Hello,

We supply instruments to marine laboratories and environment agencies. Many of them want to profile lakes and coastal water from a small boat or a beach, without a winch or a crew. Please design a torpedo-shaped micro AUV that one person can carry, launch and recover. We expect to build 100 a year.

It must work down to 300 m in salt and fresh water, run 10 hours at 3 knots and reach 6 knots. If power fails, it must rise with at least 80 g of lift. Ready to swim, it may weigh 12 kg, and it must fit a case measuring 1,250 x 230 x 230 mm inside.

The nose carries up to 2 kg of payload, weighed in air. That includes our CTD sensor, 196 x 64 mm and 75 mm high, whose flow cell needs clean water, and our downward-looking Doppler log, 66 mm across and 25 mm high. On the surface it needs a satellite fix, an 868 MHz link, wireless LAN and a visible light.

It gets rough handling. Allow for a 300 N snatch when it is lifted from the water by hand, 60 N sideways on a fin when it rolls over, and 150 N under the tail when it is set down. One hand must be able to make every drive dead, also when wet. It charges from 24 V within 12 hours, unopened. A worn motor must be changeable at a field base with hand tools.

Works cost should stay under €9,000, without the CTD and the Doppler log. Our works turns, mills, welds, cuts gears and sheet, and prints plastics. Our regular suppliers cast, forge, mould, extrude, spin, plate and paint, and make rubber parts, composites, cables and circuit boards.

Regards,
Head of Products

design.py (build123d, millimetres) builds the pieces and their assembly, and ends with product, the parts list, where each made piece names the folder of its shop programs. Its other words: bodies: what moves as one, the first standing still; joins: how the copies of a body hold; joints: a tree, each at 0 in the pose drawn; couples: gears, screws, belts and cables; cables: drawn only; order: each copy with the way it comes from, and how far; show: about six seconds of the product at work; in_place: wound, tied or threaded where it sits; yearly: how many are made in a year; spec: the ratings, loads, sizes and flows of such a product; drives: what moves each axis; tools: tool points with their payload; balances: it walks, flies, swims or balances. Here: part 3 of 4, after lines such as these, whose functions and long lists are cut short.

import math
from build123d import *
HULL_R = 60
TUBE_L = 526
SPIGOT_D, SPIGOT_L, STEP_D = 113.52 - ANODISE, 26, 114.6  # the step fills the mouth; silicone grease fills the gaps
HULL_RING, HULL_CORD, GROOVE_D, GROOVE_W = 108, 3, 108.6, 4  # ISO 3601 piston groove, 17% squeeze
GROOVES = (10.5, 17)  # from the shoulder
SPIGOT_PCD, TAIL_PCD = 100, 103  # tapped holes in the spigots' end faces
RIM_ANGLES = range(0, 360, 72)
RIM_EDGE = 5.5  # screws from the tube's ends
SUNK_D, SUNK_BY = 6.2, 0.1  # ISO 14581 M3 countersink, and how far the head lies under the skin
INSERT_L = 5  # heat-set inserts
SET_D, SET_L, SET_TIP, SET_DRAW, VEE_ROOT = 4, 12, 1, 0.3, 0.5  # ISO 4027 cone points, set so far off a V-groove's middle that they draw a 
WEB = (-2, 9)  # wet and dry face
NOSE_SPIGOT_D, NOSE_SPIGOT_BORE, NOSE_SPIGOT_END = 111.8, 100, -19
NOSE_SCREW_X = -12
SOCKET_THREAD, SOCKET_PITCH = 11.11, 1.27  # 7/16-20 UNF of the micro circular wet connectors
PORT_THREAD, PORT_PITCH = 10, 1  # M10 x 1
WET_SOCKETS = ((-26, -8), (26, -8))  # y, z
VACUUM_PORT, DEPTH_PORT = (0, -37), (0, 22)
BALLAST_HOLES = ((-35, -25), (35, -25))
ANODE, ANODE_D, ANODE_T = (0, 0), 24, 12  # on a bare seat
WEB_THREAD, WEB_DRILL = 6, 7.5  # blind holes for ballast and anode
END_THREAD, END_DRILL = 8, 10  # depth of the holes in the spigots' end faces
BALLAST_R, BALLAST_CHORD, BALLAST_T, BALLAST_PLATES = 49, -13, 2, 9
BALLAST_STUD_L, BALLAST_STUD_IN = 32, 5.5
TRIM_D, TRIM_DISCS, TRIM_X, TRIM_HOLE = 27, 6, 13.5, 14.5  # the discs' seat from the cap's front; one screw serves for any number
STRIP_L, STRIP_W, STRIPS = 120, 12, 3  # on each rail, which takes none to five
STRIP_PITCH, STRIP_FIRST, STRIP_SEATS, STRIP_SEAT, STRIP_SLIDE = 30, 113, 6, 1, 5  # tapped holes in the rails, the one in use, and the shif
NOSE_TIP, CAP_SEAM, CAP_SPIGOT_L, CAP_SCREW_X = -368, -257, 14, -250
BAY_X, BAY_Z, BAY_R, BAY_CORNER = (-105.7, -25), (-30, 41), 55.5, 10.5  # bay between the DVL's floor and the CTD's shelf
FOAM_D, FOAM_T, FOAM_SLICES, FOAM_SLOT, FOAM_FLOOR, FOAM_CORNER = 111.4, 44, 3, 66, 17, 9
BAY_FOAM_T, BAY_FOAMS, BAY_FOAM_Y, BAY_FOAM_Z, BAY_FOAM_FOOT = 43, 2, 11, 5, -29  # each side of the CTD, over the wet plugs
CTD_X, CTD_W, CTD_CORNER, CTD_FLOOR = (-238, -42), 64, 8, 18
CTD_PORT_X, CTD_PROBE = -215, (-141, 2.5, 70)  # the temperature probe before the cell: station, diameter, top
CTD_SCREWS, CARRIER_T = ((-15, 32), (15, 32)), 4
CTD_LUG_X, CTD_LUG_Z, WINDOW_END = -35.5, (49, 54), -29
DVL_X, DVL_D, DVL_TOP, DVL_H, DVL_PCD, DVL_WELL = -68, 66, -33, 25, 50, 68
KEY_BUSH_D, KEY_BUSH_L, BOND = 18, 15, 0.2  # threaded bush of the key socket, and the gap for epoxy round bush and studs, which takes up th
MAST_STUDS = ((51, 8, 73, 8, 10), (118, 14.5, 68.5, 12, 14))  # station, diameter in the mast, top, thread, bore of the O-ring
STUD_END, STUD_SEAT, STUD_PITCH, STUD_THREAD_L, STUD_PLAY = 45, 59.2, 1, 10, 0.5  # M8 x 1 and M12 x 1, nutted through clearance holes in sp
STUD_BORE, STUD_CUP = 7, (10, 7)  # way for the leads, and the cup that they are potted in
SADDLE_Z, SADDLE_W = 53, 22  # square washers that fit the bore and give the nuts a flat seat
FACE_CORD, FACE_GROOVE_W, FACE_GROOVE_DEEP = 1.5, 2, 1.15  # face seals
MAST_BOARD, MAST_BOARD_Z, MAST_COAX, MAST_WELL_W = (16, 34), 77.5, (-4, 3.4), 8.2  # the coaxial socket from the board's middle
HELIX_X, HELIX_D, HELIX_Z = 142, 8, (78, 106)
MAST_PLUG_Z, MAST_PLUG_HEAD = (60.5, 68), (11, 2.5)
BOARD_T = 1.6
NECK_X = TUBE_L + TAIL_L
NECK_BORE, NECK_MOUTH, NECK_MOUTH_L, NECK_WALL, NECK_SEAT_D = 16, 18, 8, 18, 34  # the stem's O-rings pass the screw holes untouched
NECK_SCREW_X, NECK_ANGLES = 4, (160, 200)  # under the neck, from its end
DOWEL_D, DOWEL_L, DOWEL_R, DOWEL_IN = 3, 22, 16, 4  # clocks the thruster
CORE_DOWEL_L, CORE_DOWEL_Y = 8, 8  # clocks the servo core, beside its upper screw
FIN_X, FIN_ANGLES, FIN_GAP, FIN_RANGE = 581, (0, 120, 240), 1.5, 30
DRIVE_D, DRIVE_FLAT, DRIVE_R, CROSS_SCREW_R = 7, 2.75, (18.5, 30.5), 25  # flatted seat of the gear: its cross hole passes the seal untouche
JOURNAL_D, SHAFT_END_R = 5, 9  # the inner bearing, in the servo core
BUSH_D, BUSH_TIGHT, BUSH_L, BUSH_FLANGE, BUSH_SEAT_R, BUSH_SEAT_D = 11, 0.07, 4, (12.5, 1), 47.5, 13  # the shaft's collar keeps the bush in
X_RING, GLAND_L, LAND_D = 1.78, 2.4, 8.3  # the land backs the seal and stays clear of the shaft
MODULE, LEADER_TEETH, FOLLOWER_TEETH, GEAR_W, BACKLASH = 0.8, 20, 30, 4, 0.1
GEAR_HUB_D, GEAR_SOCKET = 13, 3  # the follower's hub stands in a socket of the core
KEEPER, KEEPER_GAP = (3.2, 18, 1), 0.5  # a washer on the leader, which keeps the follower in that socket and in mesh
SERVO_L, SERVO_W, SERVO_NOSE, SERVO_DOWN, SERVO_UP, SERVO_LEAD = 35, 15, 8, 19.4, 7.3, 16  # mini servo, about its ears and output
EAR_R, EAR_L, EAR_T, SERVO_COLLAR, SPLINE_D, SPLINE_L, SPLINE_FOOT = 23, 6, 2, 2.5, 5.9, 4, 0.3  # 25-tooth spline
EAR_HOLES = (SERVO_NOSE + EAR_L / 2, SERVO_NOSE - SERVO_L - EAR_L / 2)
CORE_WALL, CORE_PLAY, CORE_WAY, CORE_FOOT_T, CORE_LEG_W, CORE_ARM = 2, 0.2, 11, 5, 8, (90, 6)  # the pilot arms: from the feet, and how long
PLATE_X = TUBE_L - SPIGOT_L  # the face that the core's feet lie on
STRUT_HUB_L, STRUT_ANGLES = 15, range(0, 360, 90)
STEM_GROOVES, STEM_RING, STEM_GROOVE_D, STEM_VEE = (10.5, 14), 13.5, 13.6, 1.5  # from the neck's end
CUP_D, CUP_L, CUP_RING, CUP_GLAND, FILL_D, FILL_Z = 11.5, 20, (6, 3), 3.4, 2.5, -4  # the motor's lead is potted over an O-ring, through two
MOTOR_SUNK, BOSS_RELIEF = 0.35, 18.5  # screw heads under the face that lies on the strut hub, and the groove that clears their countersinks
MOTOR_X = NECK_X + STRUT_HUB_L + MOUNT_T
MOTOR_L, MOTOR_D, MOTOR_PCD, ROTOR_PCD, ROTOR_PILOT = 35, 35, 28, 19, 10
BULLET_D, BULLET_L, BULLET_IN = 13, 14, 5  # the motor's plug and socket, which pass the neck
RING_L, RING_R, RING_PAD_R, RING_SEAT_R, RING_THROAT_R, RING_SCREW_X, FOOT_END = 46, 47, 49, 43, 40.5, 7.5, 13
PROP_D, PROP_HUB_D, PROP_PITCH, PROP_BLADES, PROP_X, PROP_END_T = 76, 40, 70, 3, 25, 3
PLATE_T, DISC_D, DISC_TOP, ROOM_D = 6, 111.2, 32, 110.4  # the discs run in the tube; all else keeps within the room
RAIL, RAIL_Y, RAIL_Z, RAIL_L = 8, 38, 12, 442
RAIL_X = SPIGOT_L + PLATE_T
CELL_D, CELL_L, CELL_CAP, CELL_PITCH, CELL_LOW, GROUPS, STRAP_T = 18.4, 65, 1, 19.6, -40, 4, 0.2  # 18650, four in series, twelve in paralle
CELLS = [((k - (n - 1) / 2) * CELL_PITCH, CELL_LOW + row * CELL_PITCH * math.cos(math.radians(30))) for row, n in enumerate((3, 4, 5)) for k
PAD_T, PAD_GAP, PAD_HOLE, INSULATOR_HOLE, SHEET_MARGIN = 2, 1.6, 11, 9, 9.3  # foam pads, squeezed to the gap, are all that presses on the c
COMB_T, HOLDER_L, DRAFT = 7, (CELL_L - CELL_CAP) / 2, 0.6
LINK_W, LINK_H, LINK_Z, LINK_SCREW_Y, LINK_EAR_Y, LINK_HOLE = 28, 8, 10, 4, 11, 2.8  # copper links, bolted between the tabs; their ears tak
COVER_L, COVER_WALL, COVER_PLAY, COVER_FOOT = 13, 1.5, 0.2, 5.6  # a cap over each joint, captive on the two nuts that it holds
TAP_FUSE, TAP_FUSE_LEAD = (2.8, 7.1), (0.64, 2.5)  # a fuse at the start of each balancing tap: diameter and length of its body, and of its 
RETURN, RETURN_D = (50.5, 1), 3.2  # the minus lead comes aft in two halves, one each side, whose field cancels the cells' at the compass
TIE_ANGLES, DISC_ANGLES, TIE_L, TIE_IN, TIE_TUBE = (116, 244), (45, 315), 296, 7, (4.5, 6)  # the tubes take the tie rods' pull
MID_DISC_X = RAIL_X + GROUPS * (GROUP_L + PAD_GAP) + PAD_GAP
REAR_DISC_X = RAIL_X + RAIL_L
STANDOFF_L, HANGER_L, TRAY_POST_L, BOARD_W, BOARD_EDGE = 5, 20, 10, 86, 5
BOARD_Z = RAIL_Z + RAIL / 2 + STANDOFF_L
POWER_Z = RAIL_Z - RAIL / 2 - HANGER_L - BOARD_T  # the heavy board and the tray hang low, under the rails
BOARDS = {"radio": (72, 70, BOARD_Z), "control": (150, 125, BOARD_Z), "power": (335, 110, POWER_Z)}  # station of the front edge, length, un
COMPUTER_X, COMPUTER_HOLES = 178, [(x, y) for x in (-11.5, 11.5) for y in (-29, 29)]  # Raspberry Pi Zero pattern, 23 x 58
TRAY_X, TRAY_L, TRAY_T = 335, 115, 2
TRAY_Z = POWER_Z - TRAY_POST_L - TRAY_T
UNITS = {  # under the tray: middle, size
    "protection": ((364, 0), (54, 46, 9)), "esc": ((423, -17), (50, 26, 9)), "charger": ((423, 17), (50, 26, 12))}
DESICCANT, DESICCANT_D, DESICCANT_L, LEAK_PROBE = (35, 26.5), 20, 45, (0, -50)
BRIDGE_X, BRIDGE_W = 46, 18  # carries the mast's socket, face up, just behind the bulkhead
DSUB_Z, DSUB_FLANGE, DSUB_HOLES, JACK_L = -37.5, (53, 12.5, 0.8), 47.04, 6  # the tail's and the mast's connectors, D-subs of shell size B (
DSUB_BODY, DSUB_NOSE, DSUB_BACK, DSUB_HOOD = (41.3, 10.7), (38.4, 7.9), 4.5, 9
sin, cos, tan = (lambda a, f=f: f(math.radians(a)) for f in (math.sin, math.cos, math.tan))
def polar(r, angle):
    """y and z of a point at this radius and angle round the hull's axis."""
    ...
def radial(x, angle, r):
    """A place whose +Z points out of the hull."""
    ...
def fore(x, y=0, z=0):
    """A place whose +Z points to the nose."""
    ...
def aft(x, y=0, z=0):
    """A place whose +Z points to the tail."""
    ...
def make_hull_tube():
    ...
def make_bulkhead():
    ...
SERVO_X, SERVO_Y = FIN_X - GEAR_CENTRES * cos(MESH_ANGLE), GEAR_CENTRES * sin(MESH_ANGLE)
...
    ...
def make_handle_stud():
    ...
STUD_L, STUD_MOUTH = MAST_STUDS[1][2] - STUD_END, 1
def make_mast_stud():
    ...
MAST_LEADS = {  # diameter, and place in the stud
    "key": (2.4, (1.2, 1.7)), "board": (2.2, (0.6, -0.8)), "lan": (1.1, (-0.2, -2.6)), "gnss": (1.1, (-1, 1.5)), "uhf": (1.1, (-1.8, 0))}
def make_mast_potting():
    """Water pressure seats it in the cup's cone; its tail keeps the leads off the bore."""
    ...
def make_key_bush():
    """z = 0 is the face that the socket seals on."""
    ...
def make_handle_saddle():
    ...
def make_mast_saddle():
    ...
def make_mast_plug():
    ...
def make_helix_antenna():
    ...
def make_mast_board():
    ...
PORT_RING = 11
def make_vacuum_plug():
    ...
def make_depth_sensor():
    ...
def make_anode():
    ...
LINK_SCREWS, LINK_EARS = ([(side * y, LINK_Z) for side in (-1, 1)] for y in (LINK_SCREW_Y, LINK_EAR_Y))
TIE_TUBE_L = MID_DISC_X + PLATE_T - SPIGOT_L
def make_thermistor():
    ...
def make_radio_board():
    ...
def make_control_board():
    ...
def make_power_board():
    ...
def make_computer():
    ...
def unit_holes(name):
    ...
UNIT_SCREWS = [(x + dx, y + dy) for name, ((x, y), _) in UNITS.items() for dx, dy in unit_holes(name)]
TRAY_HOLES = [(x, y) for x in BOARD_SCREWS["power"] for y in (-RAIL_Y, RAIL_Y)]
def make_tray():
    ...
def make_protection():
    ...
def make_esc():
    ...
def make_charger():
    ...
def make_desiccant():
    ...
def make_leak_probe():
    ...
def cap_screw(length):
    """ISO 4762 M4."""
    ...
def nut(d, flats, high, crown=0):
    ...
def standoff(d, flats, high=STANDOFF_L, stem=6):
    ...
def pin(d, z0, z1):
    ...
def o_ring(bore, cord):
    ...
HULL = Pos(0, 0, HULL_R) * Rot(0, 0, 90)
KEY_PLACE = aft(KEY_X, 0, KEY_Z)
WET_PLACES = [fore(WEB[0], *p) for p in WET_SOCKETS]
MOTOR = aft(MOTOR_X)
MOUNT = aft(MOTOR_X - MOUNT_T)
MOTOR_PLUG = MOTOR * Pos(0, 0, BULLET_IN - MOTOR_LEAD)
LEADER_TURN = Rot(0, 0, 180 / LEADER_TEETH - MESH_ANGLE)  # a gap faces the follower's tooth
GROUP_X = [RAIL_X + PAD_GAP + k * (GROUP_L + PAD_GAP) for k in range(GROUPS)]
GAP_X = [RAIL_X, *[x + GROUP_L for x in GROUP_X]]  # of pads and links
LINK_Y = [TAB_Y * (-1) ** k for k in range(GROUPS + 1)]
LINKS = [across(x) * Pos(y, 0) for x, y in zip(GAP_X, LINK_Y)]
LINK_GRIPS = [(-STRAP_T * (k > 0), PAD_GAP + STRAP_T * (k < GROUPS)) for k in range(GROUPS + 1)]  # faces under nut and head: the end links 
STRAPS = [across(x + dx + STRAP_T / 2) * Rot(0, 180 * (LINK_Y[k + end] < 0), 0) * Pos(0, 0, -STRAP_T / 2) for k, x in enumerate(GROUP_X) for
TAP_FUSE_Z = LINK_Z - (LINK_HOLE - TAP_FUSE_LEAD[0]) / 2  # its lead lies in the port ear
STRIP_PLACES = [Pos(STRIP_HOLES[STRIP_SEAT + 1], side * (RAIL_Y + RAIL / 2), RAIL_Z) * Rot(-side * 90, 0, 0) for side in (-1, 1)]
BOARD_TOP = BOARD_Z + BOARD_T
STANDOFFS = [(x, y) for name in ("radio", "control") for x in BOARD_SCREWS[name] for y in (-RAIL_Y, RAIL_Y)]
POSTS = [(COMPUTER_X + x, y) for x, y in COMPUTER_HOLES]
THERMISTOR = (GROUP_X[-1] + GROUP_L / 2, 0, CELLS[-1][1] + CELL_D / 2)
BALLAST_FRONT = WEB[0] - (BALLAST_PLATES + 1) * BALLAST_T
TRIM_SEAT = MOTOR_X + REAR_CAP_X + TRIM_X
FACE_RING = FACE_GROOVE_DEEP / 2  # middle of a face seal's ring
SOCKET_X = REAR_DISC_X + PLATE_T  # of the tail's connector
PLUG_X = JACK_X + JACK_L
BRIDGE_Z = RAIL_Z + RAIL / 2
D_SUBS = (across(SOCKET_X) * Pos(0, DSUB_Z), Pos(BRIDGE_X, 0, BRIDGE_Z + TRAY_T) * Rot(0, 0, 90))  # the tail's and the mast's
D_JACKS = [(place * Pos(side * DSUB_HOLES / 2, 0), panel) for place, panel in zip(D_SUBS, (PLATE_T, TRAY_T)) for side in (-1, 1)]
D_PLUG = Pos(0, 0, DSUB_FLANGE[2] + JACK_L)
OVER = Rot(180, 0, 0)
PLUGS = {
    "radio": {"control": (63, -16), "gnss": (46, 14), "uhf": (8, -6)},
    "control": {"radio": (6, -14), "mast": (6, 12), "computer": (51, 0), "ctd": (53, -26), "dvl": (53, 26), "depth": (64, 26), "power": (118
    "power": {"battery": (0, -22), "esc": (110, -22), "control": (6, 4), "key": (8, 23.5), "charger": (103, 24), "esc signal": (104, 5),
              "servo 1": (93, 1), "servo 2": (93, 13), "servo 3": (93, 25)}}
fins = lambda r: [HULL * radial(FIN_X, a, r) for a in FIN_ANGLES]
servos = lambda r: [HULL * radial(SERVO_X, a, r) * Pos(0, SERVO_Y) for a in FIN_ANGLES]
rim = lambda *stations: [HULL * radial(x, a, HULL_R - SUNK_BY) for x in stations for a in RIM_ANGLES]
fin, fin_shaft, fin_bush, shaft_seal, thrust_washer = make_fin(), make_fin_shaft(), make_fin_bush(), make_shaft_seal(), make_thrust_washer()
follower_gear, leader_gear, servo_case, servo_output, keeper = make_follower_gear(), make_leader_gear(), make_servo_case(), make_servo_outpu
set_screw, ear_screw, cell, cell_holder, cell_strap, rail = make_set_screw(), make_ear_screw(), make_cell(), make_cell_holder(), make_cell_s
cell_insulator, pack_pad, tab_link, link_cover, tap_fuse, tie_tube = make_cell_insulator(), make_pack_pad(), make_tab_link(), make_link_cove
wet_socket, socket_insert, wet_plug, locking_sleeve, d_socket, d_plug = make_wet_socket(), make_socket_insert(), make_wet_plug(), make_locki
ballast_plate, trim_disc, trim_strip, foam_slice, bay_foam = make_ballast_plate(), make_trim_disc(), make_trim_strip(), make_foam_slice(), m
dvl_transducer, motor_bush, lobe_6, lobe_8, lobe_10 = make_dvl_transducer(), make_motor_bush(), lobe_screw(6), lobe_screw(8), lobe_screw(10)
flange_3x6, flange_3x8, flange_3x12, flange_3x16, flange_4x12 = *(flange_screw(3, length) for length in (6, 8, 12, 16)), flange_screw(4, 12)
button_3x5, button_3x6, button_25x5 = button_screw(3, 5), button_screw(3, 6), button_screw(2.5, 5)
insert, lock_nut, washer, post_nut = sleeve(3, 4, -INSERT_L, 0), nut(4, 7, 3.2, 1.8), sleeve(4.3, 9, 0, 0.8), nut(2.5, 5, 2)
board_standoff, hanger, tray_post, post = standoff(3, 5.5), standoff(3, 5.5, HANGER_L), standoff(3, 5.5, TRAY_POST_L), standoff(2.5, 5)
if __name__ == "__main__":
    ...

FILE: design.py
    jack_post, nut_3, tie_rod, ballast_stud = standoff(3, 5, JACK_L, 10), nut(3, 5.5, 2.4), pin(4, -TIE_L, 0), pin(4, -BALLAST_STUD_L, 0)
    hull_ring, stem_ring = o_ring(HULL_RING, HULL_CORD), o_ring(STEM_RING, FACE_CORD)
    socket_ring, port_ring = o_ring(SOCKET_RING, FACE_CORD), o_ring(PORT_RING, FACE_CORD)
    assembly = Compound(children=[
        HULL * make_hull_tube(),  # Hull tube-1
        HULL * make_bulkhead(),  # Bulkhead-1
        HULL * Pos(TUBE_L, 0, 0) * make_tail_cone(),  # Tail cone-1
        *[HULL * aft(x) * hull_ring for x in [g + GROOVE_W / 2 for g in GROOVES] + [TUBE_L - g - GROOVE_W / 2 for g in GROOVES]],  # Hull O-ring
        *[place * lobe_8 for place in rim(RIM_EDGE, TUBE_L - RIM_EDGE, NOSE_SCREW_X, CAP_SCREW_X)],  # Rim screw
        HULL * make_nose_barrel(),  # Nose barrel-1
        HULL * make_nose_cap(),  # Nose cap-1
        *[HULL * radial(CAP_SCREW_X, a, NOSE_SPIGOT_D / 2 - 0.1) * insert for a in RIM_ANGLES],  # Cap insert
        HULL * Pos(CTD_LUG_X, 0, CTD_LUG_Z[0]) * insert,  # Barrel insert-1
        HULL * make_ctd(),  # CTD-1
        HULL * Pos(CTD_PORT_X, 0, HULL_R - 3) * make_ctd_port(),  # CTD pressure port-1
        *[HULL * place * lobe_10 for place in (*[fore(CTD_X[0] - CARRIER_T + SUNK_BY, *p) for p in CTD_SCREWS], Pos(CTD_LUG_X, 0, CTD_LUG_Z[1] - SUNK_BY))],  # CTD screw
        HULL * Pos(DVL_X, 0, DVL_TOP) * make_dvl(),  # DVL-1
        *[HULL * Pos(DVL_X, 0, DVL_TOP) * head * Pos(0, 0, -2.5) * dvl_transducer for head in DVL_HEADS],  # DVL transducer
        *[HULL * Pos(*p, BAY_Z[0]) * flange_3x8 for p in DVL_SCREWS],  # DVL screw
        *[HULL * across(CTD_X[0] + 0.1 + k * FOAM_T) * foam_slice for k in range(FOAM_SLICES)],  # Foam slice
        *[HULL * across(BAY_X[0] + (k + 0.5) * BAY_FOAM_T) * Rot(0, turn, 0) * Pos(0, 0, -BAY_FOAM_T / 2) * bay_foam for k in range(BAY_FOAMS) for turn in (0, 180)],  # Bay foam
        HULL * across(CTD_X[0] - CARRIER_T) * make_ctd_carrier(),  # CTD carrier-1
        HULL * Pos(CTD_X[0], 0, KEEL_Z) * make_keel(),  # Keel-1
        *[HULL * fore(CTD_X[0] - CARRIER_T + SUNK_BY, *p) * lobe_10 for p in KEEL_SCREWS],  # Keel screw
        HULL * fore(CAP_FOAM_X) * make_cap_foam(),  # Cap foam-1
        *[HULL * across(BALLAST_FRONT + k * BALLAST_T) * ballast_plate for k in range(BALLAST_PLATES)],  # Ballast plate
        HULL * across(WEB[0] - BALLAST_T) * make_ballast_spacer(),  # Ballast spacer-1
        *[HULL * aft(WEB[0] + BALLAST_STUD_IN, *p) * ballast_stud for p in BALLAST_HOLES],  # Ballast stud
        *[HULL * fore(BALLAST_FRONT, *p) * lock_nut for p in BALLAST_HOLES],  # Ballast nut
        HULL * fore(WEB[0], *ANODE) * make_anode(),  # Anode-1
        HULL * fore(WEB[0] - ANODE_T, *ANODE) * cap_screw(16),  # Anode screw-1
        *[HULL * place * wet_socket for place in (*WET_PLACES, KEY_PLACE)],  # Wet socket
        *[HULL * place * Pos(0, 0, SOCKET_HEX[1]) * socket_insert for place in (*WET_PLACES, KEY_PLACE)],  # Socket insert
        *[HULL * place * Pos(0, 0, FACE_RING) * socket_ring for place in (*WET_PLACES, KEY_PLACE)],  # Socket O-ring
        *[HULL * place * Pos(0, 0, SOCKET_HEX[1]) * wet_plug for place in WET_PLACES],  # Wet plug
        *[HULL * place * Pos(0, 0, SOCKET_HEX[1]) * locking_sleeve for place in WET_PLACES],  # Plug sleeve
        HULL * fore(WEB[0], *VACUUM_PORT) * make_vacuum_plug(),  # Vacuum plug-1
        HULL * fore(WEB[0], *DEPTH_PORT) * make_depth_sensor(),  # Depth sensor-1
        *[HULL * fore(WEB[0] - FACE_RING, *p) * port_ring for p in (VACUUM_PORT, DEPTH_PORT)],  # Port O-ring
        HULL * make_mast(),  # Mast-1
        HULL * KEY_PLACE * make_key_bush(),  # Key bush-1
        HULL * Pos(MAST_STUDS[0][0], 0, STUD_END) * make_handle_stud(),  # Handle stud-1
        HULL * Pos(MAST_STUDS[1][0], 0, STUD_END) * make_mast_stud(),  # Mast stud-1
        HULL * Pos(MAST_STUDS[1][0], 0, STUD_END) * make_mast_potting(),  # Mast potting-1
        HULL * Pos(MAST_STUDS[0][0], 0, STUD_SEAT + FACE_RING) * o_ring(MAST_STUDS[0][-1], FACE_CORD),  # Handle O-ring-1

        HULL * Pos(MAST_STUDS[1][0], 0, STUD_SEAT + FACE_RING) * o_ring(MAST_STUDS[1][-1], FACE_CORD),  # Mast O-ring-1
        HULL * Pos(MAST_STUDS[0][0], 0, SADDLE_Z) * make_handle_saddle(),  # Handle saddle-1
        HULL * Pos(MAST_STUDS[1][0], 0, SADDLE_Z) * make_mast_saddle(),  # Mast saddle-1
        HULL * Pos(MAST_STUDS[0][0], 0, SADDLE_Z) * OVER * nut(MAST_STUDS[0][3], 13, 6.8),  # Handle nut-1
        HULL * Pos(MAST_STUDS[1][0], 0, SADDLE_Z) * OVER * nut(MAST_STUDS[1][3], 18, 6),  # Mast nut-1
        HULL * make_uhf_whip(),  # UHF antenna-1
        HULL * Pos(MAST_STUDS[1][0], BOARD_T / 2, MAST_BOARD_Z + MAST_BOARD[1] / 2) * Rot(90, 0, 0) * make_mast_board(),  # Mast board-1
        HULL * Pos(HELIX_X, 0, HELIX_Z[0]) * make_helix_antenna(),  # Satellite antenna-1
        HULL * Pos(HELIX_X, 0, MAST_PLUG_Z[0]) * make_mast_plug(),  # Mast plug-1
        HULL * KEY_PLACE * Pos(0, 0, SOCKET_HEX[1]) * make_start_key(),  # Start key-1
        HULL * KEY_PLACE * Pos(0, 0, SOCKET_HEX[1]) * locking_sleeve,  # Key sleeve-1
        *[place * fin for place in fins(0)],  # Fin
        *[place * seat * lobe_6 for place in fins(0) for seat in FIN_SCREWS],  # Fin screw
        *[place * fin_shaft for place in fins(SHAFT_END_R)],  # Fin shaft
        *[place * fin_bush for place in fins(BUSH_SEAT_R)],  # Fin bush
        *[place * shaft_seal for place in fins(BUSH_SEAT_R - BUSH_L - GLAND_L / 2)],  # Shaft seal
        *[place * thrust_washer for place in fins(BUSH_SEAT_R + BUSH_FLANGE[1])],  # Thrust washer
        *[place * follower_gear for place in fins(FOLLOWER_R)],  # Follower gear
        *[place * fore(SUNK_BY - GEAR_HUB_D / 2) * lobe_8 for place in fins(CROSS_SCREW_R)],  # Cross screw
        *[place * servo_case for place in servos(EAR_R)],  # Servo case
        *[place * Pos(x, 0, EAR_T) * ear_screw for place in servos(EAR_R) for x in EAR_HOLES],  # Ear screw
        *[place * LEADER_TURN * servo_output for place in servos(SPLINE_R)],  # Servo output
        *[place * LEADER_TURN * leader_gear for place in servos(LEADER_R)],  # Leader gear
        *[place * keeper for place in servos(LEADER_R + GEAR_W)],  # Keeper washer
        *[place * button_3x6 for place in servos(LEADER_R + GEAR_W + KEEPER[2])],  # Spline screw
        HULL * Pos(PLATE_X, 0, 0) * make_servo_core(),  # Servo core-1
        HULL * Pos(PLATE_X + DOWEL_IN, 0, 0) * CORE_DOWEL * pin(DOWEL_D, 0, CORE_DOWEL_L),  # Core dowel-1
        *[HULL * Pos(PLATE_X - CORE_FOOT_T, 0, 0) * place * flange_3x12 for place in CORE_SCREWS],  # Plate screw
        HULL * Pos(NECK_X, 0, 0) * make_strut_hub(),  # Strut hub-1
        *[HULL * radial(MOTOR_X + RING_SCREW_X, a, RING_SEAT_R - 0.25) * insert for a in STRUT_ANGLES],  # Strut insert
        HULL * aft(NECK_X - DOWEL_IN, 0, DOWEL_R) * pin(DOWEL_D, 0, DOWEL_L),  # Dowel-1
        HULL * MOUNT * make_motor_mount(),  # Motor mount-1
        *[HULL * aft(NECK_X - depth - FACE_GROOVE_W / 2) * stem_ring for depth in STEM_GROOVES],  # Stem O-ring
        *[HULL * radial(NECK_X - NECK_SCREW_X, a, NECK_MOUTH / 2 - STEM_VEE + SET_DRAW) * set_screw for a in NECK_ANGLES],  # Neck screw
        *[HULL * MOUNT * Pos(*p, MOTOR_SUNK) * Rot(180, 0, 0) * lobe_8 for p in MOTOR_SCREWS],  # Motor screw
        HULL * MOTOR * make_motor_base(),  # Motor base-1
        HULL * MOTOR * make_motor_stator(),  # Motor stator-1
        *[HULL * MOTOR * Pos(0, 0, z) * motor_bush for z in (7, 20.5)],  # Motor bush
        HULL * MOTOR * make_motor_lead(),  # Motor lead-1
        HULL * MOTOR * Pos(0, 0, CUP_GLAND / 2 - CUP_L) * o_ring(*CUP_RING),  # Lead O-ring-1
        HULL * MOTOR * make_motor_potting(),  # Motor potting-1
        HULL * MOTOR_PLUG * make_motor_plug(),  # Motor plug-1
        HULL * MOTOR_PLUG * Pos(0, 0, -BULLET_L) * make_motor_socket(),  # Motor socket-1
        HULL * MOTOR * make_motor_rotor(),  # Motor rotor-1
        HULL * MOTOR * make_propeller(),  # Propeller-1
        *[HULL * MOTOR * place * lobe_8 for place in PROP_SCREWS],  # Propeller screw
        HULL * Pos(MOTOR_X, 0, 0) * make_guard_ring(),  # Guard ring-1
        *[HULL * radial(MOTOR_X + RING_SCREW_X, a, RING_PAD_R - SUNK_BY) * lobe_10 for a in STRUT_ANGLES],  # Ring screw
        HULL * fore(TRIM_SEAT) * insert,  # Trim insert-1
        *[HULL * fore(TRIM_SEAT - k * BALLAST_T) * trim_disc for k in range(TRIM_DISCS)],  # Trim disc
        HULL * fore(TRIM_SEAT - TRIM_DISCS * BALLAST_T) * flange_3x16,  # Trim screw-1
        HULL * across(SPIGOT_L) * make_front_disc(),  # Front disc-1
        HULL * across(MID_DISC_X) * make_middle_disc(),  # Middle disc-1
        HULL * across(REAR_DISC_X) * make_rear_disc(),  # Rear disc-1
        *[HULL * Pos(RAIL_X, *p) * rail for p in RAILS],  # Rail
        *[HULL * place * flange_4x12 for place in (*[fore(SPIGOT_L, *p) for p in RAILS], *[aft(SOCKET_X, *p) for p in RAILS])],  # Rail screw
        *[HULL * aft(RAIL_X, *polar(SPIGOT_PCD / 2, a)) * flange_4x12 for a in DISC_ANGLES],  # Disc screw
        *[HULL * fore(SPIGOT_L - TIE_IN, *p) * tie_rod for p in TIES],  # Tie rod
        *[HULL * aft(SPIGOT_L, *p) * tie_tube for p in TIES],  # Tie tube
        *[HULL * aft(MID_DISC_X + PLATE_T, *p) * washer for p in TIES],  # Tie washer
        *[HULL * aft(MID_DISC_X + PLATE_T + 0.8, *p) * lock_nut for p in TIES],  # Tie nut
        *[HULL * across(x + STRAP_T + HOLDER_L) * Rot(0, turn, 0) * Pos(0, 0, -HOLDER_L) * cell_holder for x in GROUP_X for turn in (0, 180)],  # Cell holder
        *[HULL * aft(x + STRAP_T, *p) * cell for x in GROUP_X for p in CELLS],  # Cell
        *[HULL * place * cell_strap for place in STRAPS],  # Cell strap
        *[HULL * across(x + STRAP_T + CELL_L - CELL_CAP) * cell_insulator for x in GROUP_X],  # Cell insulator
        *[HULL * across(x + (PAD_GAP - PAD_T) / 2) * pack_pad for x in GAP_X],  # Pack pad
        *[HULL * place * tab_link for place in LINKS],  # Tab link
        *[HULL * place * Pos(0, 0, PAD_GAP / 2) * link_cover for place in LINKS],  # Link cover
        *[HULL * place * Pos(*p, head) * flange_3x6 for place, (_, head) in zip(LINKS, LINK_GRIPS) for p in LINK_SCREWS],  # Link screw
        *[HULL * place * Pos(*p, under) * OVER * nut_3 for place, (under, _) in zip(LINKS, LINK_GRIPS) for p in LINK_SCREWS],  # Link nut
        *[HULL * place * Pos(-LINK_EAR_Y, TAP_FUSE_Z, PAD_GAP) * tap_fuse for place in LINKS[1:-1]],  # Tap fuse
        *[HULL * place * Pos(STRIP_SLIDE, 0, k * BALLAST_T) * trim_strip for k in range(STRIPS) for place in STRIP_PLACES],  # Trim strip
        *[HULL * place * Pos(x, 0, STRIPS * BALLAST_T) * flange_3x16 for place in STRIP_PLACES for x in (-STRIP_PITCH, STRIP_PITCH)],  # Strip screw
        HULL * Pos(THERMISTOR) * make_thermistor(),  # Thermistor-1
        *[HULL * Pos(*p, BOARD_Z - STANDOFF_L) * board_standoff for p in STANDOFFS],  # Standoff
        HULL * Pos(BOARDS["radio"][0], 0, BOARD_Z) * make_radio_board(),  # Radio board-1
        HULL * Pos(BOARDS["control"][0], 0, BOARD_Z) * make_control_board(),  # Control board-1
        *[HULL * Pos(*p, RAIL_Z - RAIL / 2) * OVER * hanger for p in TRAY_HOLES],  # Board hanger
        HULL * Pos(BOARDS["power"][0], 0, POWER_Z) * make_power_board(),  # Power board-1
        *[HULL * Pos(*p, BOARD_TOP) * button_3x5 for p in STANDOFFS],  # Board screw
        *[HULL * Pos(*p, BOARD_TOP) * post for p in POSTS],  # Computer post
        *[HULL * Pos(*p, BOARD_Z - 2) * post_nut for p in POSTS],  # Post nut
        HULL * Pos(COMPUTER_X, 0, BOARD_TOP + STANDOFF_L) * make_computer(),  # Computer-1
        *[HULL * Pos(*p, BOARD_TOP + STANDOFF_L + 1.4) * button_25x5 for p in POSTS],  # Computer screw
        HULL * Pos(TRAY_X, 0, TRAY_Z) * make_tray(),  # Tray-1
        *[HULL * Pos(*p, POWER_Z) * OVER * tray_post for p in TRAY_HOLES],  # Tray post
        *[HULL * Pos(*p, TRAY_Z) * OVER * button_3x6 for p in TRAY_HOLES],  # Tray screw
        HULL * Pos(*UNITS["protection"][0], TRAY_Z) * make_protection(),  # Battery protection-1
        HULL * Pos(*UNITS["esc"][0], TRAY_Z) * make_esc(),  # Motor controller-1
        HULL * Pos(*UNITS["charger"][0], TRAY_Z) * make_charger(),  # Charge regulator-1
        *[HULL * Pos(*p, TRAY_Z + TRAY_T) * button_3x6 for p in UNIT_SCREWS],  # Unit screw
        HULL * fore(REAR_DISC_X, *DESICCANT) * make_desiccant(),  # Desiccant-1
        HULL * aft(SOCKET_X, *DESICCANT) * flange_4x12,  # Desiccant screw-1
        HULL * fore(REAR_DISC_X, *LEAK_PROBE) * make_leak_probe(),  # Leak probe-1
        HULL * aft(SOCKET_X, *LEAK_PROBE) * flange_4x12,  # Probe screw-1
        HULL * Pos(BRIDGE_X, 0, BRIDGE_Z) * Rot(0, 0, 90) * make_socket_bridge(),  # Socket bridge-1
        *[HULL * Pos(*p, BRIDGE_Z + TRAY_T) * button_3x6 for p in BRIDGE_SCREWS],  # Bridge screw
        HULL * D_SUBS[0] * d_socket,  # Tail socket-1
        HULL * D_SUBS[1] * d_socket,  # Mast socket-1
        *[HULL * place * Pos(0, 0, DSUB_FLANGE[2]) * jack_post for place, _ in D_JACKS],  # Jack post
        *[HULL * place * Pos(0, 0, -panel) * OVER * nut_3 for place, panel in D_JACKS],  # Jack nut
        HULL * D_SUBS[0] * D_PLUG * d_plug,  # Tail plug-1
        HULL * D_SUBS[1] * D_PLUG * d_plug,  # Mast connector-1
        *[HULL * place * D_PLUG * Pos(0, 0, DSUB_FLANGE[2]) * button_3x5 for place, _ in D_JACKS],  # Plug screw
    ])


# The product

def copies(name, first, last=None):
    """Names of the copies first to last, or of the first so many."""
    return [f"{name}-{k}" for k in (range(1, first + 1) if last is None else range(first, last + 1))]


def made(name, material, finish, *threads):
    return {name: {"folder": name.lower().replace(" ", "_"), "material": material, "finish": finish, **({"threads": list(threads)} if threads else {})}}


def unit(name, material, finish, grams, *threads):
    return {"bought": name, "material": material, "finish": finish, "grams": grams, **({"threads": list(threads)} if threads else {})}


def male(d, pitch, z0, z1, at=(0, 0)):
    return {"male": True, "d": d, "pitch": pitch, "from": [*at, z0], "to": [*at, z1]}


def female(d, pitch, z0, z1, at=(0, 0)):
    return {**male(d, pitch, z0, z1, at), "male": False}


def female_x(d, pitch, x0, x1, at):
    return {"male": False, "d": d, "pitch": pitch, "from": [x0, *at], "to": [x1, *at]}


def lobe(length):
    return unit(f"countersunk six-lobe screw ISO 14581 M3x{length}, A4", "stainless steel 316", "stainless steel", round(0.15 + 0.05 * length, 2), male(3, 0.5, -1.6, -length))


def flanged(d, length):
    return unit(f"button head screw with flange ISO 7380-2 M{d}x{length}, A4", "stainless steel 316", "stainless steel", round(0.0052 * d * d * (length + 2 * d), 1), male(d, {3: 0.5, 4: 0.7}[d], 0, -length))


def standard(name, finish="stainless steel"):
    return {"bought": name, "finish": finish, **({"material": "stainless steel 316"} if finish == "stainless steel" else {})}


def nitrile(bore, cord):
    return {"bought": f"ORING {bore:g}x{cord:g}", "material": "rubber NBR", "finish": "black rubber"}


def heading(x, y, z):
    """A direction of the hull's frame as it lies on the floor."""
    return [-y, x, z]


def world(x, y, z):
    return heading(x, y, z + HULL_R)


def outward(angle, length=1):
    return [0, *polar(length, angle)]


AFT, FORE, ABOVE, BELOW, PORT, STARBOARD = [1, 0, 0], [-1, 0, 0], [0, 0, 1], [0, 0, -1], [0, -1, 0], [0, 1, 0]


def put(names, way=None, travel=30):
    return {"put": [names] if isinstance(names, str) else names, **({"from": heading(*way), "travel": travel} if way else {})}


def put_inside(name, sideways, length):
    """Brought in from the front along the hull, then moved sideways to its place."""
    return {"put": [name], "path": [heading(*sideways), heading(-length, 0, 0)]}


def put_round(name, first, angles, travel=20):
    return [put(f"{name}-{first + k}", outward(a), travel) for k, a in enumerate(angles)]


def cable(d, finish, *points):
    """Points are (x, y, z, direction) about the hull's axis."""
    return {"d": d, "finish": finish, "through": [["hull", world(x, y, z), heading(*way)] for x, y, z, way in points]}


def three_cores(*points):
    """Minus, plus and signal of a servo's lead, 22 AWG, bundled round one way."""
    cores, last, across = ([], [], []), Vector(*points[0][3]), Vector(0, 0.8, 0)
    for x, y, z, way in points:
        along = Vector(*way).normalized()
        across, last = across - (last + along) * (across.dot(along) / (1 + last.dot(along))), along
        for core, a in zip(cores, range(0, 360, 120)):
            core.append((*(Vector(x, y, z) + across * cos(a) + along.cross(across) * sin(a)), way))
    return [cable(1.3, f"{colour} plastic", *core) for colour, core in zip(("black", "red", "orange"), cores)]


def half_turn(start, end, way):
    """Points of a half circle that leaves start along way and comes back to end."""
    middle, half, way = (Vector(start) + Vector(end)) / 2, (Vector(end) - Vector(start)) / 2, Vector(*way)
    return [(*(middle - half * cos(a) + way * half.length * sin(a)), tuple(half.normalized() * sin(a) + way * cos(a))) for a in range(0, 181, 45)]


def at_plug(board, name, way, high=7, dy=0):
    (x, y), (start, _, z) = PLUGS[board][name], BOARDS[board]
    return start + x, y + dy, z + BOARD_T + high, way


def at_unit(name, end, dy, way):
    (x, y), (length, _, _) = UNITS[name]
    return x + end * length / 2, y + dy, TRAY_Z - 4.5, way


def round_the_board(unit, end, across, plug, dy):
    """From a unit under the tray, round the power board's end to a plug on it."""
    start, stop = at_unit(unit, end, across, (end, 0, 0)), at_plug("power", plug, (-end, 0, 0), 4, dy)
    x = end * (max(end * start[0], end * stop[0]) + 1)
    return start, *half_turn((x, *start[1:3]), (x, *stop[1:3]), start[3]), stop


def at_link(k, side):
    """Out of a tab link's ear and its cover, toward the tail."""
    return [(GAP_X[k] + x, LINK_Y[k] + side * LINK_EAR_Y, LINK_Z, AFT) for x in (PAD_GAP, (PAD_GAP + COVER_L) / 2)]


def balancing_tap(k):
    """From the fuse on a link, along the port rail past the other links' covers, to the protection module."""
    start, lane = (GAP_X[k] + PAD_GAP + TAP_FUSE[1] + TAP_FUSE_LEAD[1], LINK_Y[k] - LINK_EAR_Y, TAP_FUSE_Z, AFT), 2 * k - 24
    detour = [(x, lane - 6, TAP_FUSE_Z, AFT) for x in (GAP_X[k] + 50, GAP_X[-2] + COVER_L)] if k < GROUPS - 1 else []
    return (start, *detour, (MID_DISC_X - 15, lane, TAP_FUSE_Z, AFT), (MID_DISC_X + PLATE_T, lane, TAP_FUSE_Z, AFT), (313, lane + 2, 3, BELOW), (313, lane + 14, -18, BELOW),
            at_unit("protection", -1, 2 * k - 9, AFT))


def at_tail_socket(y):
    return SOCKET_X - DSUB_BACK, y, DSUB_Z, AFT


def under_mast_socket(y):
    """Out of the socket's back, and aft over the cells."""
    z = BRIDGE_Z + TRAY_T - DSUB_BACK + 1
    return BRIDGE_X + DSUB_BODY[1] / 2, y, z - 1.2, AFT


def down_the_mast(name, lane, pin):
    """Through the stud, and round a level loop under the tube's crown to the mast's connector: slack to plug it in with the chassis 70 mm out."""
    (x, _, top, _, _), (dx, dy) = MAST_STUDS[1], MAST_LEADS[name][1]
    z, turn = 38.5, 12
    return (*[(x + dx, dy, level, BELOW) for level in (top - 1, top - STUD_CUP[1] - 2, STUD_END + STUD_MOUTH)], (x + 11, lane, z, AFT), (x + 17, lane, z, AFT), (x + 17 + turn + lane, -turn, z, PORT),
            (x + 17, -2 * turn - lane, z, FORE), (100, -2 * turn - lane, z, FORE), (BRIDGE_X + DSUB_BODY[1] / 2, pin, BRIDGE_Z + TRAY_T + DSUB_FLANGE[2] + JACK_L + 6, FORE))


def minus_lead(side):
    y, z = RETURNS[side > 0]
    out = (52, 20.5, 9, (1, 0.25, -0.15)) if side > 0 else (52, -10, 8.5, (1, -1.1, -0.2))
    return (*at_link(0, side), out, (69, side * 37, 5.6, (1, side * 1.1, -0.1)), (GAP_X[1] - COMB_T - 4, y, z, AFT), (MID_DISC_X + PLATE_T + 1, y, z, AFT),
            (322, side * 46, -13, (0.4, -side * 0.3, -1)), (332, side * 38, -30, (1, -side * 0.6, -0.3)), (347, side * UNITS["protection"][1][1] / 2, TRAY_Z - 4, (0, -side, 0)))


def servo_lead(angle, lane, *way):
    """From a servo's front, through a slack loop behind the rear disc, to the tail plug."""
    start = (radial(SERVO_X + SERVO_NOSE - SERVO_L, angle, EAR_R - SERVO_LEAD) * Pos(0, SERVO_Y)).position
    x = 484 + 3 * lane
    return ((*start, FORE), (start.X - 12, start.Y, start.Z, FORE), *way, (x, -8 - 3 * lane, 34, PORT), (x, -22 - 3 * lane, 20, BELOW), (x, -22 - 3 * lane, 0, BELOW),
            (PLUG_X + 4.5, -10 - 3 * lane, DSUB_Z + DSUB_BODY[1] / 2, BELOW))


def at_wet_plug(side):
    return WEB[0] - SOCKET_HEX[1] - SLEEVE_L - 20, *WET_SOCKETS[side > 0], FORE


RED, BLACK, PLASTIC, ACETAL = "#f0102c paint", "black anodised", "black plastic", "white plastic"
ALUMINIUM, POM = "aluminium 6061-T6", "acetal (POM)"
MOTOR_NAME = "flooded brushless outrunner motor 2819, 470 KV, 14.8 V 350 W, potted stator, water-lubricated bearings"
SERVO_NAME = "digital mini servo 35 x 15, steel gears, 7.4 V, 1 N m, 2.5 A stalled"
SOCKET_NAME = "wet-mateable micro circular bulkhead socket, 4 contacts, 7/16-20 UNF, 10 A"
PLUG_NAME = "wet-mateable micro circular plug, 4 pins, with locking sleeve"
KEY_NAME = "wet-mateable micro circular shorting plug, 4 pins, with locking sleeve"
CTD_NAME = "CTD sensor for gliders, 196 x 64, inductive cell, RS232, 5 to 30 V 0.05 W"
D_NAME = "13W3, three snap-in contacts of size 8 and ten of 5 A"
DVL_NAME = "Doppler velocity log 1 MHz, 66 x 25, 300 m, 10 to 30 V 3 W"
FIN_NAMES = ("top", "port", "starboard")
SLEEVE_THREAD = female(SOCKET_BODY[0], 1.5, 0.5, 14)
PER_GROUP = len(CELLS)

fin_steps = [step for k, a in enumerate(FIN_ANGLES, 1) for step in (put(f"Thrust washer-{k}", outward(a), 20), put(f"Fin shaft-{k}", outward(a), 55), put(f"Cross screw-{k}", FORE, 100))]
servo_steps = [step for k, a in enumerate(FIN_ANGLES, 1) for step in (  # each gear is set with its servo centred and the follower's screw hole facing forward
    put([f"Servo case-{k}", f"Servo output-{k}"], outward(a), 40), put(copies("Ear screw", 2 * k - 1, 2 * k), outward(a), 25), put(f"Follower gear-{k}", outward(a), 25),
    put(f"Leader gear-{k}", outward(a), 15), put(f"Keeper washer-{k}", outward(a), 15), put(f"Spline screw-{k}", outward(a), 15))]
cell_steps = [[
    {"group": f"cells {k}", "steps": [put(f"Cell holder-{2 * k - 1}"), put(copies("Cell", PER_GROUP * (k - 1) + 1, PER_GROUP * k), AFT, 15), put(f"Cell holder-{2 * k}", AFT, 40),
                                      put(f"Cell insulator-{k}", AFT, 10), put(f"Cell strap-{2 * k - 1}", FORE, 10), put(f"Cell strap-{2 * k}", AFT, 10), put(f"Pack pad-{k}", FORE, 10)]},
    put(f"@cells {k}", AFT, TIE_TUBE_L)] for k in range(1, GROUPS + 1)]
link_steps = [[  # each joint is covered before a screw or a driver comes near it
    *([{"group": f"link {k}", "steps": [put(f"Tab link-{k}"), put(f"Tap fuse-{k - 1}", AFT, 10)]}, put(f"@link {k}", ABOVE, 15)] if 1 < k <= GROUPS else [put(f"Tab link-{k}", ABOVE, 15)]),
    {"group": f"cover {k}", "steps": [put(f"Link cover-{k}"), put(copies("Link nut", 2 * k - 1, 2 * k), FORE, 10)]}, put(f"@cover {k}", ABOVE, 15),
    put(copies("Link screw", 2 * k - 1, 2 * k), AFT, 15)] for k in range(1, GROUPS + 2)]
battery = {"group": "battery", "steps": [  # finished and tested on the bench, on its tie tubes
    put(copies("Tie tube", 2)), *[step for cells, link in zip(cell_steps, link_steps) for step in cells + link],
    put(f"Pack pad-{GROUPS + 1}", AFT, 20), *link_steps[-1], put("Thermistor-1", ABOVE, 20)]}

product = {
    "name": "CTD micro AUV",
    "yearly": 100,
    "pieces": {
        **made("Hull tube", ALUMINIUM, RED),
        **made("Bulkhead", ALUMINIUM, BLACK, *[female_x(4, 0.7, SPIGOT_L, SPIGOT_L - END_THREAD, p) for p in TIES], *[female_x(4, 0.7, WEB[0], WEB[0] + WEB_THREAD, p) for p in BALLAST_HOLES]),
        **made("Tail cone", ALUMINIUM, BLACK),
        **made("Nose barrel", "ASA", PLASTIC),  # hardly heavier than water
        **made("Nose cap", "ASA", PLASTIC),
        **made("CTD carrier", POM, ACETAL),
        **made("Foam slice", "foam", "yellow plastic"),  # the three foams of the nose are rigid closed-cell PVC of 250 kg/m3, rated to 300 m
        **made("Bay foam", "foam", "yellow plastic"),
        **made("Cap foam", "foam", "yellow plastic"),
        **made("Ballast plate", "brass C260", "brass"),
        **made("Ballast spacer", POM, ACETAL),
        **made("Trim disc", "brass C260", "brass"),
        **made("Trim strip", "brass C260", "brass"),
        **made("Keel", "brass C360", "brass"),
        **made("Mast", "resin", "clear"),
        **made("Key bush", "brass C360", "brass", female(SOCKET_THREAD, SOCKET_PITCH, 0, -KEY_BUSH_L)),
        **made("Mast plug", "resin", "clear"),
        **made("Handle stud", ALUMINIUM, "aluminium", male(MAST_STUDS[0][3], STUD_PITCH, 0, STUD_THREAD_L)),
        **made("Mast stud", ALUMINIUM, "aluminium", male(MAST_STUDS[1][3], STUD_PITCH, 0, STUD_THREAD_L)),
        **made("Handle saddle", ALUMINIUM, "aluminium"),
        **made("Mast saddle", ALUMINIUM, "aluminium"),
        **made("Fin", "PA12", RED),
        **made("Fin shaft", "stainless steel 316", "stainless steel"),  # from cold-drawn bar that yields at 350 MPa
        **made("Fin bush", POM, ACETAL),
        **made("Follower gear", "alloy steel 42CrMo4", "blackened steel"),
        **made("Leader gear", "alloy steel 42CrMo4", "blackened steel"),
        **made("Servo core", "PA12", PLASTIC),
        **made("Motor mount", ALUMINIUM, BLACK),
        **made("Strut hub", "PA12", PLASTIC),
        **made("Guard ring", "PA12", PLASTIC),
        **made("Propeller", "PA12", PLASTIC),
        **made("Front disc", POM, ACETAL),
        **made("Middle disc", POM, ACETAL),
        **made("Rear disc", POM, ACETAL),
        **made("Rail", ALUMINIUM, "aluminium"),
        **made("Tray", "aluminium 5052-H32", "aluminium"),
        **made("Socket bridge", "aluminium 5052-H32", "aluminium"),
        **made("Tie tube", ALUMINIUM, "aluminium"),
        **made("Cell holder", "PC-ABS V0", PLASTIC),
        **made("Cell strap", "steel DC01", "nickel"),
        **made("Cell insulator", "PET", "white plastic"),
        **made("Pack pad", "foam", "dark grey plastic"),  # soft polyurethane foam for battery pads
        **made("Tab link", "copper", "copper"),
        **made("Link cover", "PA12", PLASTIC),
        **made("Power board", "FR4", "green"),
        **made("Control board", "FR4", "green"),
        **made("Radio board", "FR4", "green"),
        **made("Mast board", "FR4", "white"),
        "CTD": unit(CTD_NAME, POM, "#9a3232 plastic", 790, *[female_x(3, 0.5, CTD_X[0], CTD_X[0] + 9, p) for p in CTD_SCREWS]),
        "CTD pressure port": unit(CTD_NAME, "titanium grade 2", "titanium", 2),
        "DVL": unit(DVL_NAME, "stainless steel 316", "stainless steel", 160, *[female(3, 0.5, 0, -7, (DVL_PCD / 2 * cos(a), DVL_PCD / 2 * sin(a))) for a in range(45, 360, 90)]),
        "DVL transducer": unit(DVL_NAME, "polyurethane", PLASTIC, 2.5),
        "Wet socket": unit(SOCKET_NAME, "brass", "brass", 24, male(SOCKET_THREAD, SOCKET_PITCH, 0, -13)),
        "Socket insert": unit(SOCKET_NAME, "neoprene on brass", PLASTIC, 12, male(SOCKET_BODY[0], 1.5, 0, 15)),
        "Wet plug": unit(PLUG_NAME, "neoprene on brass", PLASTIC, 16),
        "Plug sleeve": unit(PLUG_NAME, POM, PLASTIC, 10, SLEEVE_THREAD),
        "Start key": unit(KEY_NAME, "neoprene on brass", "dark grey plastic", 24),

        "Key sleeve": unit(KEY_NAME, POM, PLASTIC, 10, SLEEVE_THREAD),
        "Vacuum plug": unit("vacuum port plug with pressure relief valve, M10x1, O-ring groove", "stainless steel 316", "stainless steel", 17, male(PORT_THREAD, PORT_PITCH, 0, -10)),
        "Depth sensor": unit("pressure sensor 30 bar, I2C, 3.3 V, M10x1", "stainless steel 316", "stainless steel", 20, male(PORT_THREAD, PORT_PITCH, 0, -13)),
        "Anode": unit("zinc disc anode 24 x 12", "zinc", "zinc steel", 37),  # for bulkhead, tube and cone, which the two top rim screws bond through bare countersinks
        "Satellite antenna": unit("GNSS helix antenna 7.8 x 28, tuned for potting, with coaxial lead", "ceramic", "light grey plastic", 5),
        "UHF antenna": unit("flexible wire antenna 868 MHz, 2.7 x 80, with coaxial lead", "rubber CR on stranded copper", "black rubber", 1),
        "Servo case": unit(SERVO_NAME, "pa6, glass-filled", "orange plastic", 33),
        "Servo output": unit(SERVO_NAME, "steel", "steel", 2, female(3, 0.5, SPLINE_L, SPLINE_L - 6)),
        "Keeper washer": unit("wide washer M3, 3.2 x 18 x 1, A2", "stainless steel 304", "stainless steel", 1.9),
        "Motor base": unit(MOTOR_NAME, "aluminium", BLACK, 18, *[female(3, 0.5, 0, 6, p) for p in MOTOR_SCREWS]),
        "Motor stator": unit(MOTOR_NAME, "copper on silicon steel, potted", "copper", 62),
        "Motor bush": unit(MOTOR_NAME, POM, ACETAL, 0.4),
        "Motor lead": unit(MOTOR_NAME, "copper in polyurethane", PLASTIC, 4),
        "Motor rotor": unit(MOTOR_NAME, "coated steel and magnets", BLACK, 74, *[female(3, 0.5, MOTOR_L, MOTOR_L - 6, (side * ROTOR_PCD / 2, 0)) for side in (-1, 1)]),
        "Motor plug": unit("keyed three-pole bullet plug, 30 A", "pa6 with brass contacts", "yellow plastic", 3.5),
        "Motor socket": unit("keyed three-pole bullet socket, 30 A", "pa6 with brass contacts", "yellow plastic", 3.5),
        "Motor potting": unit("potting resin for cable penetrators, poured", "epoxy", PLASTIC, 1.5),
        "Mast potting": unit("potting resin for cable penetrators, poured", "epoxy", PLASTIC, 1),
        "Cell": unit("lithium-ion cell 18650, 3.7 V 3.4 Ah", "steel DC01", "#3c8c5a paint", 47),  # 48 give 600 Wh; the material is that of its nickel-plated can
        "Thermistor": unit("NTC thermistor 10k for the lithium cells", "epoxy", PLASTIC, 0.5),
        "Tap fuse": unit("axial subminiature fuse 2.8 x 7.1, 2 A very fast, 125 V, breaks 300 A DC", "epoxy on ceramic", "green plastic", 0.2),  # its joint to the tap is sleeved
        "Battery protection": unit("lithium cell protection and balancing module 4S 14.8 V 30 A, with thermistor input", "FR4 on aluminium", "blue plastic", 32, *[female(3, 0.5, 0, -5, p) for p in unit_holes("protection")]),
        "Motor controller": unit("sensorless brushless speed controller 7 to 26 V 30 A", "FR4 on aluminium", PLASTIC, 22, *[female(3, 0.5, 0, -5, p) for p in unit_holes("esc")]),
        "Charge regulator": unit("lithium charge regulator module 24 V to 16.8 V 4 A", "FR4 on aluminium", "red plastic", 24, *[female(3, 0.5, 0, -5, p) for p in unit_holes("charger")]),
        "Computer": unit("single-board computer 65 x 30 with wireless LAN, 5 V 2 W", "FR4", "green plastic", 11),
        "Desiccant": unit("silica gel cartridge 20 x 45 with a brass insert M4", "HDPE", ACETAL, 12, female(4, 0.7, 0, 8)),
        "Leak probe": unit("leak probe with sponge tip and a brass insert M4", "ABS", "blue plastic", 2, female(4, 0.7, 0, 6)),
        "Tail socket": unit(f"combination D-sub socket {D_NAME}; the large ones bear 30 A", "PBT in a steel shell", "steel", 14),
        "Tail plug": unit(f"combination D-sub plug with cable clamp, {D_NAME}; the large ones bear 30 A", "PBT in a steel shell", "steel", 15),
        "Mast socket": unit(f"combination D-sub socket {D_NAME}; the large ones are coaxial", "PBT in a steel shell", "steel", 12),
        "Mast connector": unit(f"combination D-sub plug with cable clamp, {D_NAME}; the large ones are coaxial", "PBT in a steel shell", "steel", 13),
        "Jack post": unit("D-sub jack post M3 x 6, stud 10, tapped 5 deep", "brass", "nickel", 1.3, male(3, 0.5, 0, -10), female(3, 0.5, JACK_L, 1)),
        "Shaft seal": unit("X-ring 7.65 x 1.78, NBR 70", "rubber NBR", "black rubber", 0.1),
        "Thrust washer": unit("ptfe thrust washer 8.2 x 12 x 0.5", "ptfe", ACETAL, 0.07),
        "Hull O-ring": nitrile(HULL_RING, HULL_CORD),
        "Stem O-ring": nitrile(STEM_RING, FACE_CORD),
        "Lead O-ring": nitrile(*CUP_RING),
        "Socket O-ring": nitrile(SOCKET_RING, FACE_CORD),
        "Port O-ring": nitrile(PORT_RING, FACE_CORD),
        "Handle O-ring": nitrile(MAST_STUDS[0][-1], FACE_CORD),
        "Mast O-ring": nitrile(MAST_STUDS[1][-1], FACE_CORD),
        # Rim, anode and neck screws go in with a conductive zinc paste, the others and the mast's nuts with thread-locker; the lock nuts need none.
        "Neck screw": unit(f"set screw with cone point ISO 4027 M4x{SET_L}, A4", "stainless steel 316", "stainless steel", 0.9, male(SET_D, 0.7, SET_D / 2, SET_TIP / 2 + SET_L)),
        "Handle nut": standard(f"ISO4032 M{MAST_STUDS[0][3]}x{STUD_PITCH}"),  # 4 N m
        "Mast nut": standard(f"ISO4035 M{MAST_STUDS[1][3]}x{STUD_PITCH}"),  # 6 N m
        "Standoff": unit("brass board standoff M3 x 5, stud 6, tapped 4 deep", "brass", "brass", 1.2, male(3, 0.5, 0, -6), female(3, 0.5, STANDOFF_L, STANDOFF_L - 4)),
        **{name: unit(f"aluminium board standoff M3 x {high}, stud 6, tapped 8 deep", "aluminium", "aluminium", grams, male(3, 0.5, 0, -6), female(3, 0.5, high, high - 8))
           for name, high, grams in (("Board hanger", HANGER_L, 1.4), ("Tray post", TRAY_POST_L, 0.7))},
        "Computer post": unit("brass board standoff M2.5 x 5, stud 6, tapped 4 deep", "brass", "brass", 0.9, male(2.5, 0.45, 0, -6), female(2.5, 0.45, STANDOFF_L, STANDOFF_L - 4)),
        **{name: lobe(10) for name in ("CTD screw", "Keel screw", "Ring screw")},
        **{name: lobe(8) for name in ("Rim screw", "Cross screw", "Motor screw", "Propeller screw")},
        "Fin screw": lobe(6),  # 0.2 N m
        "Ballast stud": unit(f"threaded stud M4 x {BALLAST_STUD_L}, glass-filled nylon", "PA6-GF30", PLASTIC, 0.5, male(4, 0.7, 0, -BALLAST_STUD_L)),  # insulates the plates, and takes any number of them
        **{name: flanged(3, 16) for name in ("Trim screw", "Strip screw")},
        "Link screw": flanged(3, 6),
        "Anode screw": standard("ISO4762 M4x16"),
        "DVL screw": flanged(3, 8),
        "Plate screw": flanged(3, 12),
        **{name: flanged(4, 12) for name in ("Rail screw", "Disc screw", "Probe screw", "Desiccant screw")},
        **{name: standard("ISO7380 M3x6") for name in ("Spline screw", "Unit screw", "Tray screw", "Bridge screw")},
        **{name: standard(f"INSERT M3x{INSERT_L}", "brass") for name in ("Cap insert", "Barrel insert", "Strut insert", "Trim insert")},
        **{name: standard("ISO7380 M3x5") for name in ("Board screw", "Plug screw")},
        "Computer screw": standard("ISO7380 M2.5x5"),
        "Ear screw": standard("TAPPING 2.2x9.5"),
        "Dowel": standard(f"ISO2338 {DOWEL_D}x{DOWEL_L}"),
        "Core dowel": standard(f"ISO2338 {DOWEL_D}x{CORE_DOWEL_L}"),
        "Tie rod": standard(f"ROD M4x{TIE_L}"),
        "Tie washer": standard("ISO7089 M4"),
        **{name: standard("ISO10511 M4") for name in ("Tie nut", "Ballast nut")},
        "Post nut": standard("ISO4032 M2.5"),
        **{name: standard("ISO4032 M3") for name in ("Jack nut", "Link nut")},
    },
    "bodies": {
        "hull": ["Hull tube-1"],
        **{f"{name} fin": [f"Fin-{k}", f"Fin shaft-{k}", f"Follower gear-{k}", f"Cross screw-{k}", *copies("Fin screw", 2 * k - 1, 2 * k)] for k, name in enumerate(FIN_NAMES, 1)},
        **{f"{name} servo": [f"Servo output-{k}", f"Leader gear-{k}", f"Keeper washer-{k}", f"Spline screw-{k}"] for k, name in enumerate(FIN_NAMES, 1)},
        "propeller": ["Motor rotor-1", "Propeller-1", *copies("Propeller screw", 2)],
    },
    "joins": [
        *[[bush, "Tail cone-1", "press"] for bush in copies("Fin bush", 3)],
        *[[name, "Tail cone-1", "press"] for name in ("Dowel-1", "Core dowel-1")],  # m6 in H7, with retaining compound
        ["Strut hub-1", "Motor mount-1", "press"],
        # The knurled inserts are melted in
        *[[name, "Nose cap-1", "press"] for name in copies("Cap insert", 5)],
        *[[name, "Strut hub-1", "press"] for name in copies("Strut insert", 4)],
        ["Barrel insert-1", "Nose barrel-1", "press"],
        ["Trim insert-1", "Guard ring-1", "press"],
        ["CTD pressure port-1", "CTD-1", "press"],
        *[["Motor potting-1", name, "glue"] for name in ("Motor mount-1", "Motor lead-1")],
        ["Motor plug-1", "Motor lead-1", "crimp"],
        ["Motor socket-1", "Motor plug-1", "press"],  # held by its sprung contacts
        ["Cap foam-1", "Nose cap-1", "glue"],
        ["Mast potting-1", "Mast stud-1", "glue"],
        # Clear epoxy bonds these and fills every well and way in the mast, so that it is solid at depth
        # While it sets, the studs are nutted to a jig, an offcut of the hull tube with both seats, and the mast lies on it on a shim.
        *[[name, "Mast-1", "glue"] for name in ("Mast board-1", "Satellite antenna-1", "UHF antenna-1", "Mast plug-1", "Handle stud-1", "Mast stud-1", "Key bush-1")],
        ["Thermistor-1", f"Cell-{GROUPS * PER_GROUP - 2}", "glue"],
        *[[f"Cell-{g * PER_GROUP + k + 1}", f"Cell strap-{2 * g + end}", "weld"] for g in range(GROUPS) for k in range(PER_GROUP) for end in (1, 2)],  # spot welds
        *[[f"Cell-{g * PER_GROUP + k + 1}", f"Cell holder-{2 * g + end}", "glue"] for g in range(GROUPS) for k in range(PER_GROUP) for end in (1, 2)],  # so that no knock reaches the fuse necks
        *[[f"Cell insulator-{k}", f"Cell strap-{2 * k}", "glue"] for k in range(1, GROUPS + 1)],  # insulators and pads are self-adhesive
        *[[f"Pack pad-{k}", f"Cell strap-{min(2 * k - 1, 2 * GROUPS)}", "glue"] for k in range(1, GROUPS + 2)],
        *[[f"Tap fuse-{k}", f"Tab link-{k + 1}", "solder"] for k in range(1, GROUPS)],
    ],
    "joints": [
        *[{"name": f"{name} fin", "type": "hinge", "on": "hull", "moves": f"{name} fin", "at": world(FIN_X, *polar(BUSH_SEAT_R, a)), "axis": heading(*outward(a)), "range": [-FIN_RANGE, FIN_RANGE]} for name, a in zip(FIN_NAMES, FIN_ANGLES)],
        *[{"name": f"{name} servo", "type": "hinge", "on": "hull", "moves": f"{name} servo", "at": world(*(radial(SERVO_X, a, LEADER_R) * Pos(0, SERVO_Y)).position), "axis": heading(*outward(a))} for name, a in zip(FIN_NAMES, FIN_ANGLES)],
        {"name": "propeller", "type": "hinge", "on": "hull", "moves": "propeller", "at": world(MOTOR_X + PROP_X, 0, 0), "axis": heading(*AFT)},
    ],
    "couples": [{"follows": f"{name} servo", "drive": f"{name} fin", "ratio": -FOLLOWER_TEETH / LEADER_TEETH, "between": [f"Leader gear-{k}", f"Follower gear-{k}"]} for k, name in enumerate(FIN_NAMES, 1)],
    "drives": [
        *[{"joint": f"{name} fin", "by": [f"Servo case-{k}", f"Servo output-{k}"], "rated": 0.48, "peak": 1.42, "speed": 265} for k, name in enumerate(FIN_NAMES, 1)],
        {"joint": "propeller", "by": ["Motor stator-1", "Motor rotor-1"], "rated": 0.35, "peak": 0.5, "speed": 27000},  # 4,500 rpm at most; 6 knots take about 3,500 rpm and 14 N
    ],
    "tools": [{"on": "Nose barrel-1", "at": world(sum(CTD_X) / 2, 0, 0), "payload_kg": 2}],  # the nose's rating in air, of which CTD and DVL take half
    "balances": True,  # it swims, and floats level by about 135 g in sea water
    # Supply rails
    #   Battery, 14.8 V (12 to 16.8) 30 A: 4S12P cells, each on a fuse neck > protection module > 30 A fuse > main switch on the power board.
    #   Balancing, 0.1 A: each of the three inner links > 2 A fuse on the link > tap > protection module.
    #   The start key closes the main switch through a comparator, which takes under 60 ohms for the key and over 100 for none. The open socket has 0.3 V on it,
    #   and sea water across it is 500 ohms or more: so pulling the key, wet or dry, cuts every rail below, and every drive.
    #   Switched 14.8 V, 25 A: motor controller (30 A) > tail connector > motor plug > three-core lead > motor (24 A at most). No brake; sensorless.
    #   The controller ramps up over 3 s, so that the fins have flow before the propeller has its torque.
    #   Switched 14.8 V, 2 A fuse: control board > wet sockets > CTD and DVL, with their RS232 lines.
    #   7.4 V, 3 A for each servo: three converters on the power board > tail connector > servo leads. Each servo has its own position sensor.
    #   5 V, 3 A: converter on the control board > computer, radio board; and through the mast's connector > LEDs and compass.
    #   3.3 V: regulators on the control, radio and mast boards > controller, inertial unit, depth sensor, leak probe; radios; compass.
    #   The control board's four-way plugs are keyed by their voltage: JST PH for CTD and DVL (14.8 V), XH for the computer (5 V), GH for the depth sensor (3.3 V).
    #   Charge, 24 V 3 A: key socket > mast's connector > 5 A fuse > blocking diode > charge regulator (16.8 V 4 A) > 5 A fuse > battery side of the main switch.
    #   The mast's connector gives seven small contacts to the mast board, and three to the key socket: key, minus, charge. The key lead has these three cores,
    #   and its minus is bridged to both minus ways, in the key socket and in the power board's plug.
    "cables": [
        # battery to its protection module: minus in two halves, plus, three balancing taps, thermistor
        *[cable(RETURN_D, "black rubber", *minus_lead(side)) for side in (-1, 1)],
        cable(4, "red rubber", *at_link(GROUPS, 1), (320, 17, -3, BELOW), (321, 13, -15, BELOW), at_unit("protection", -1, 8, AFT)),
        *[cable(1.4, "white plastic", *balancing_tap(k)) for k in range(1, GROUPS)],
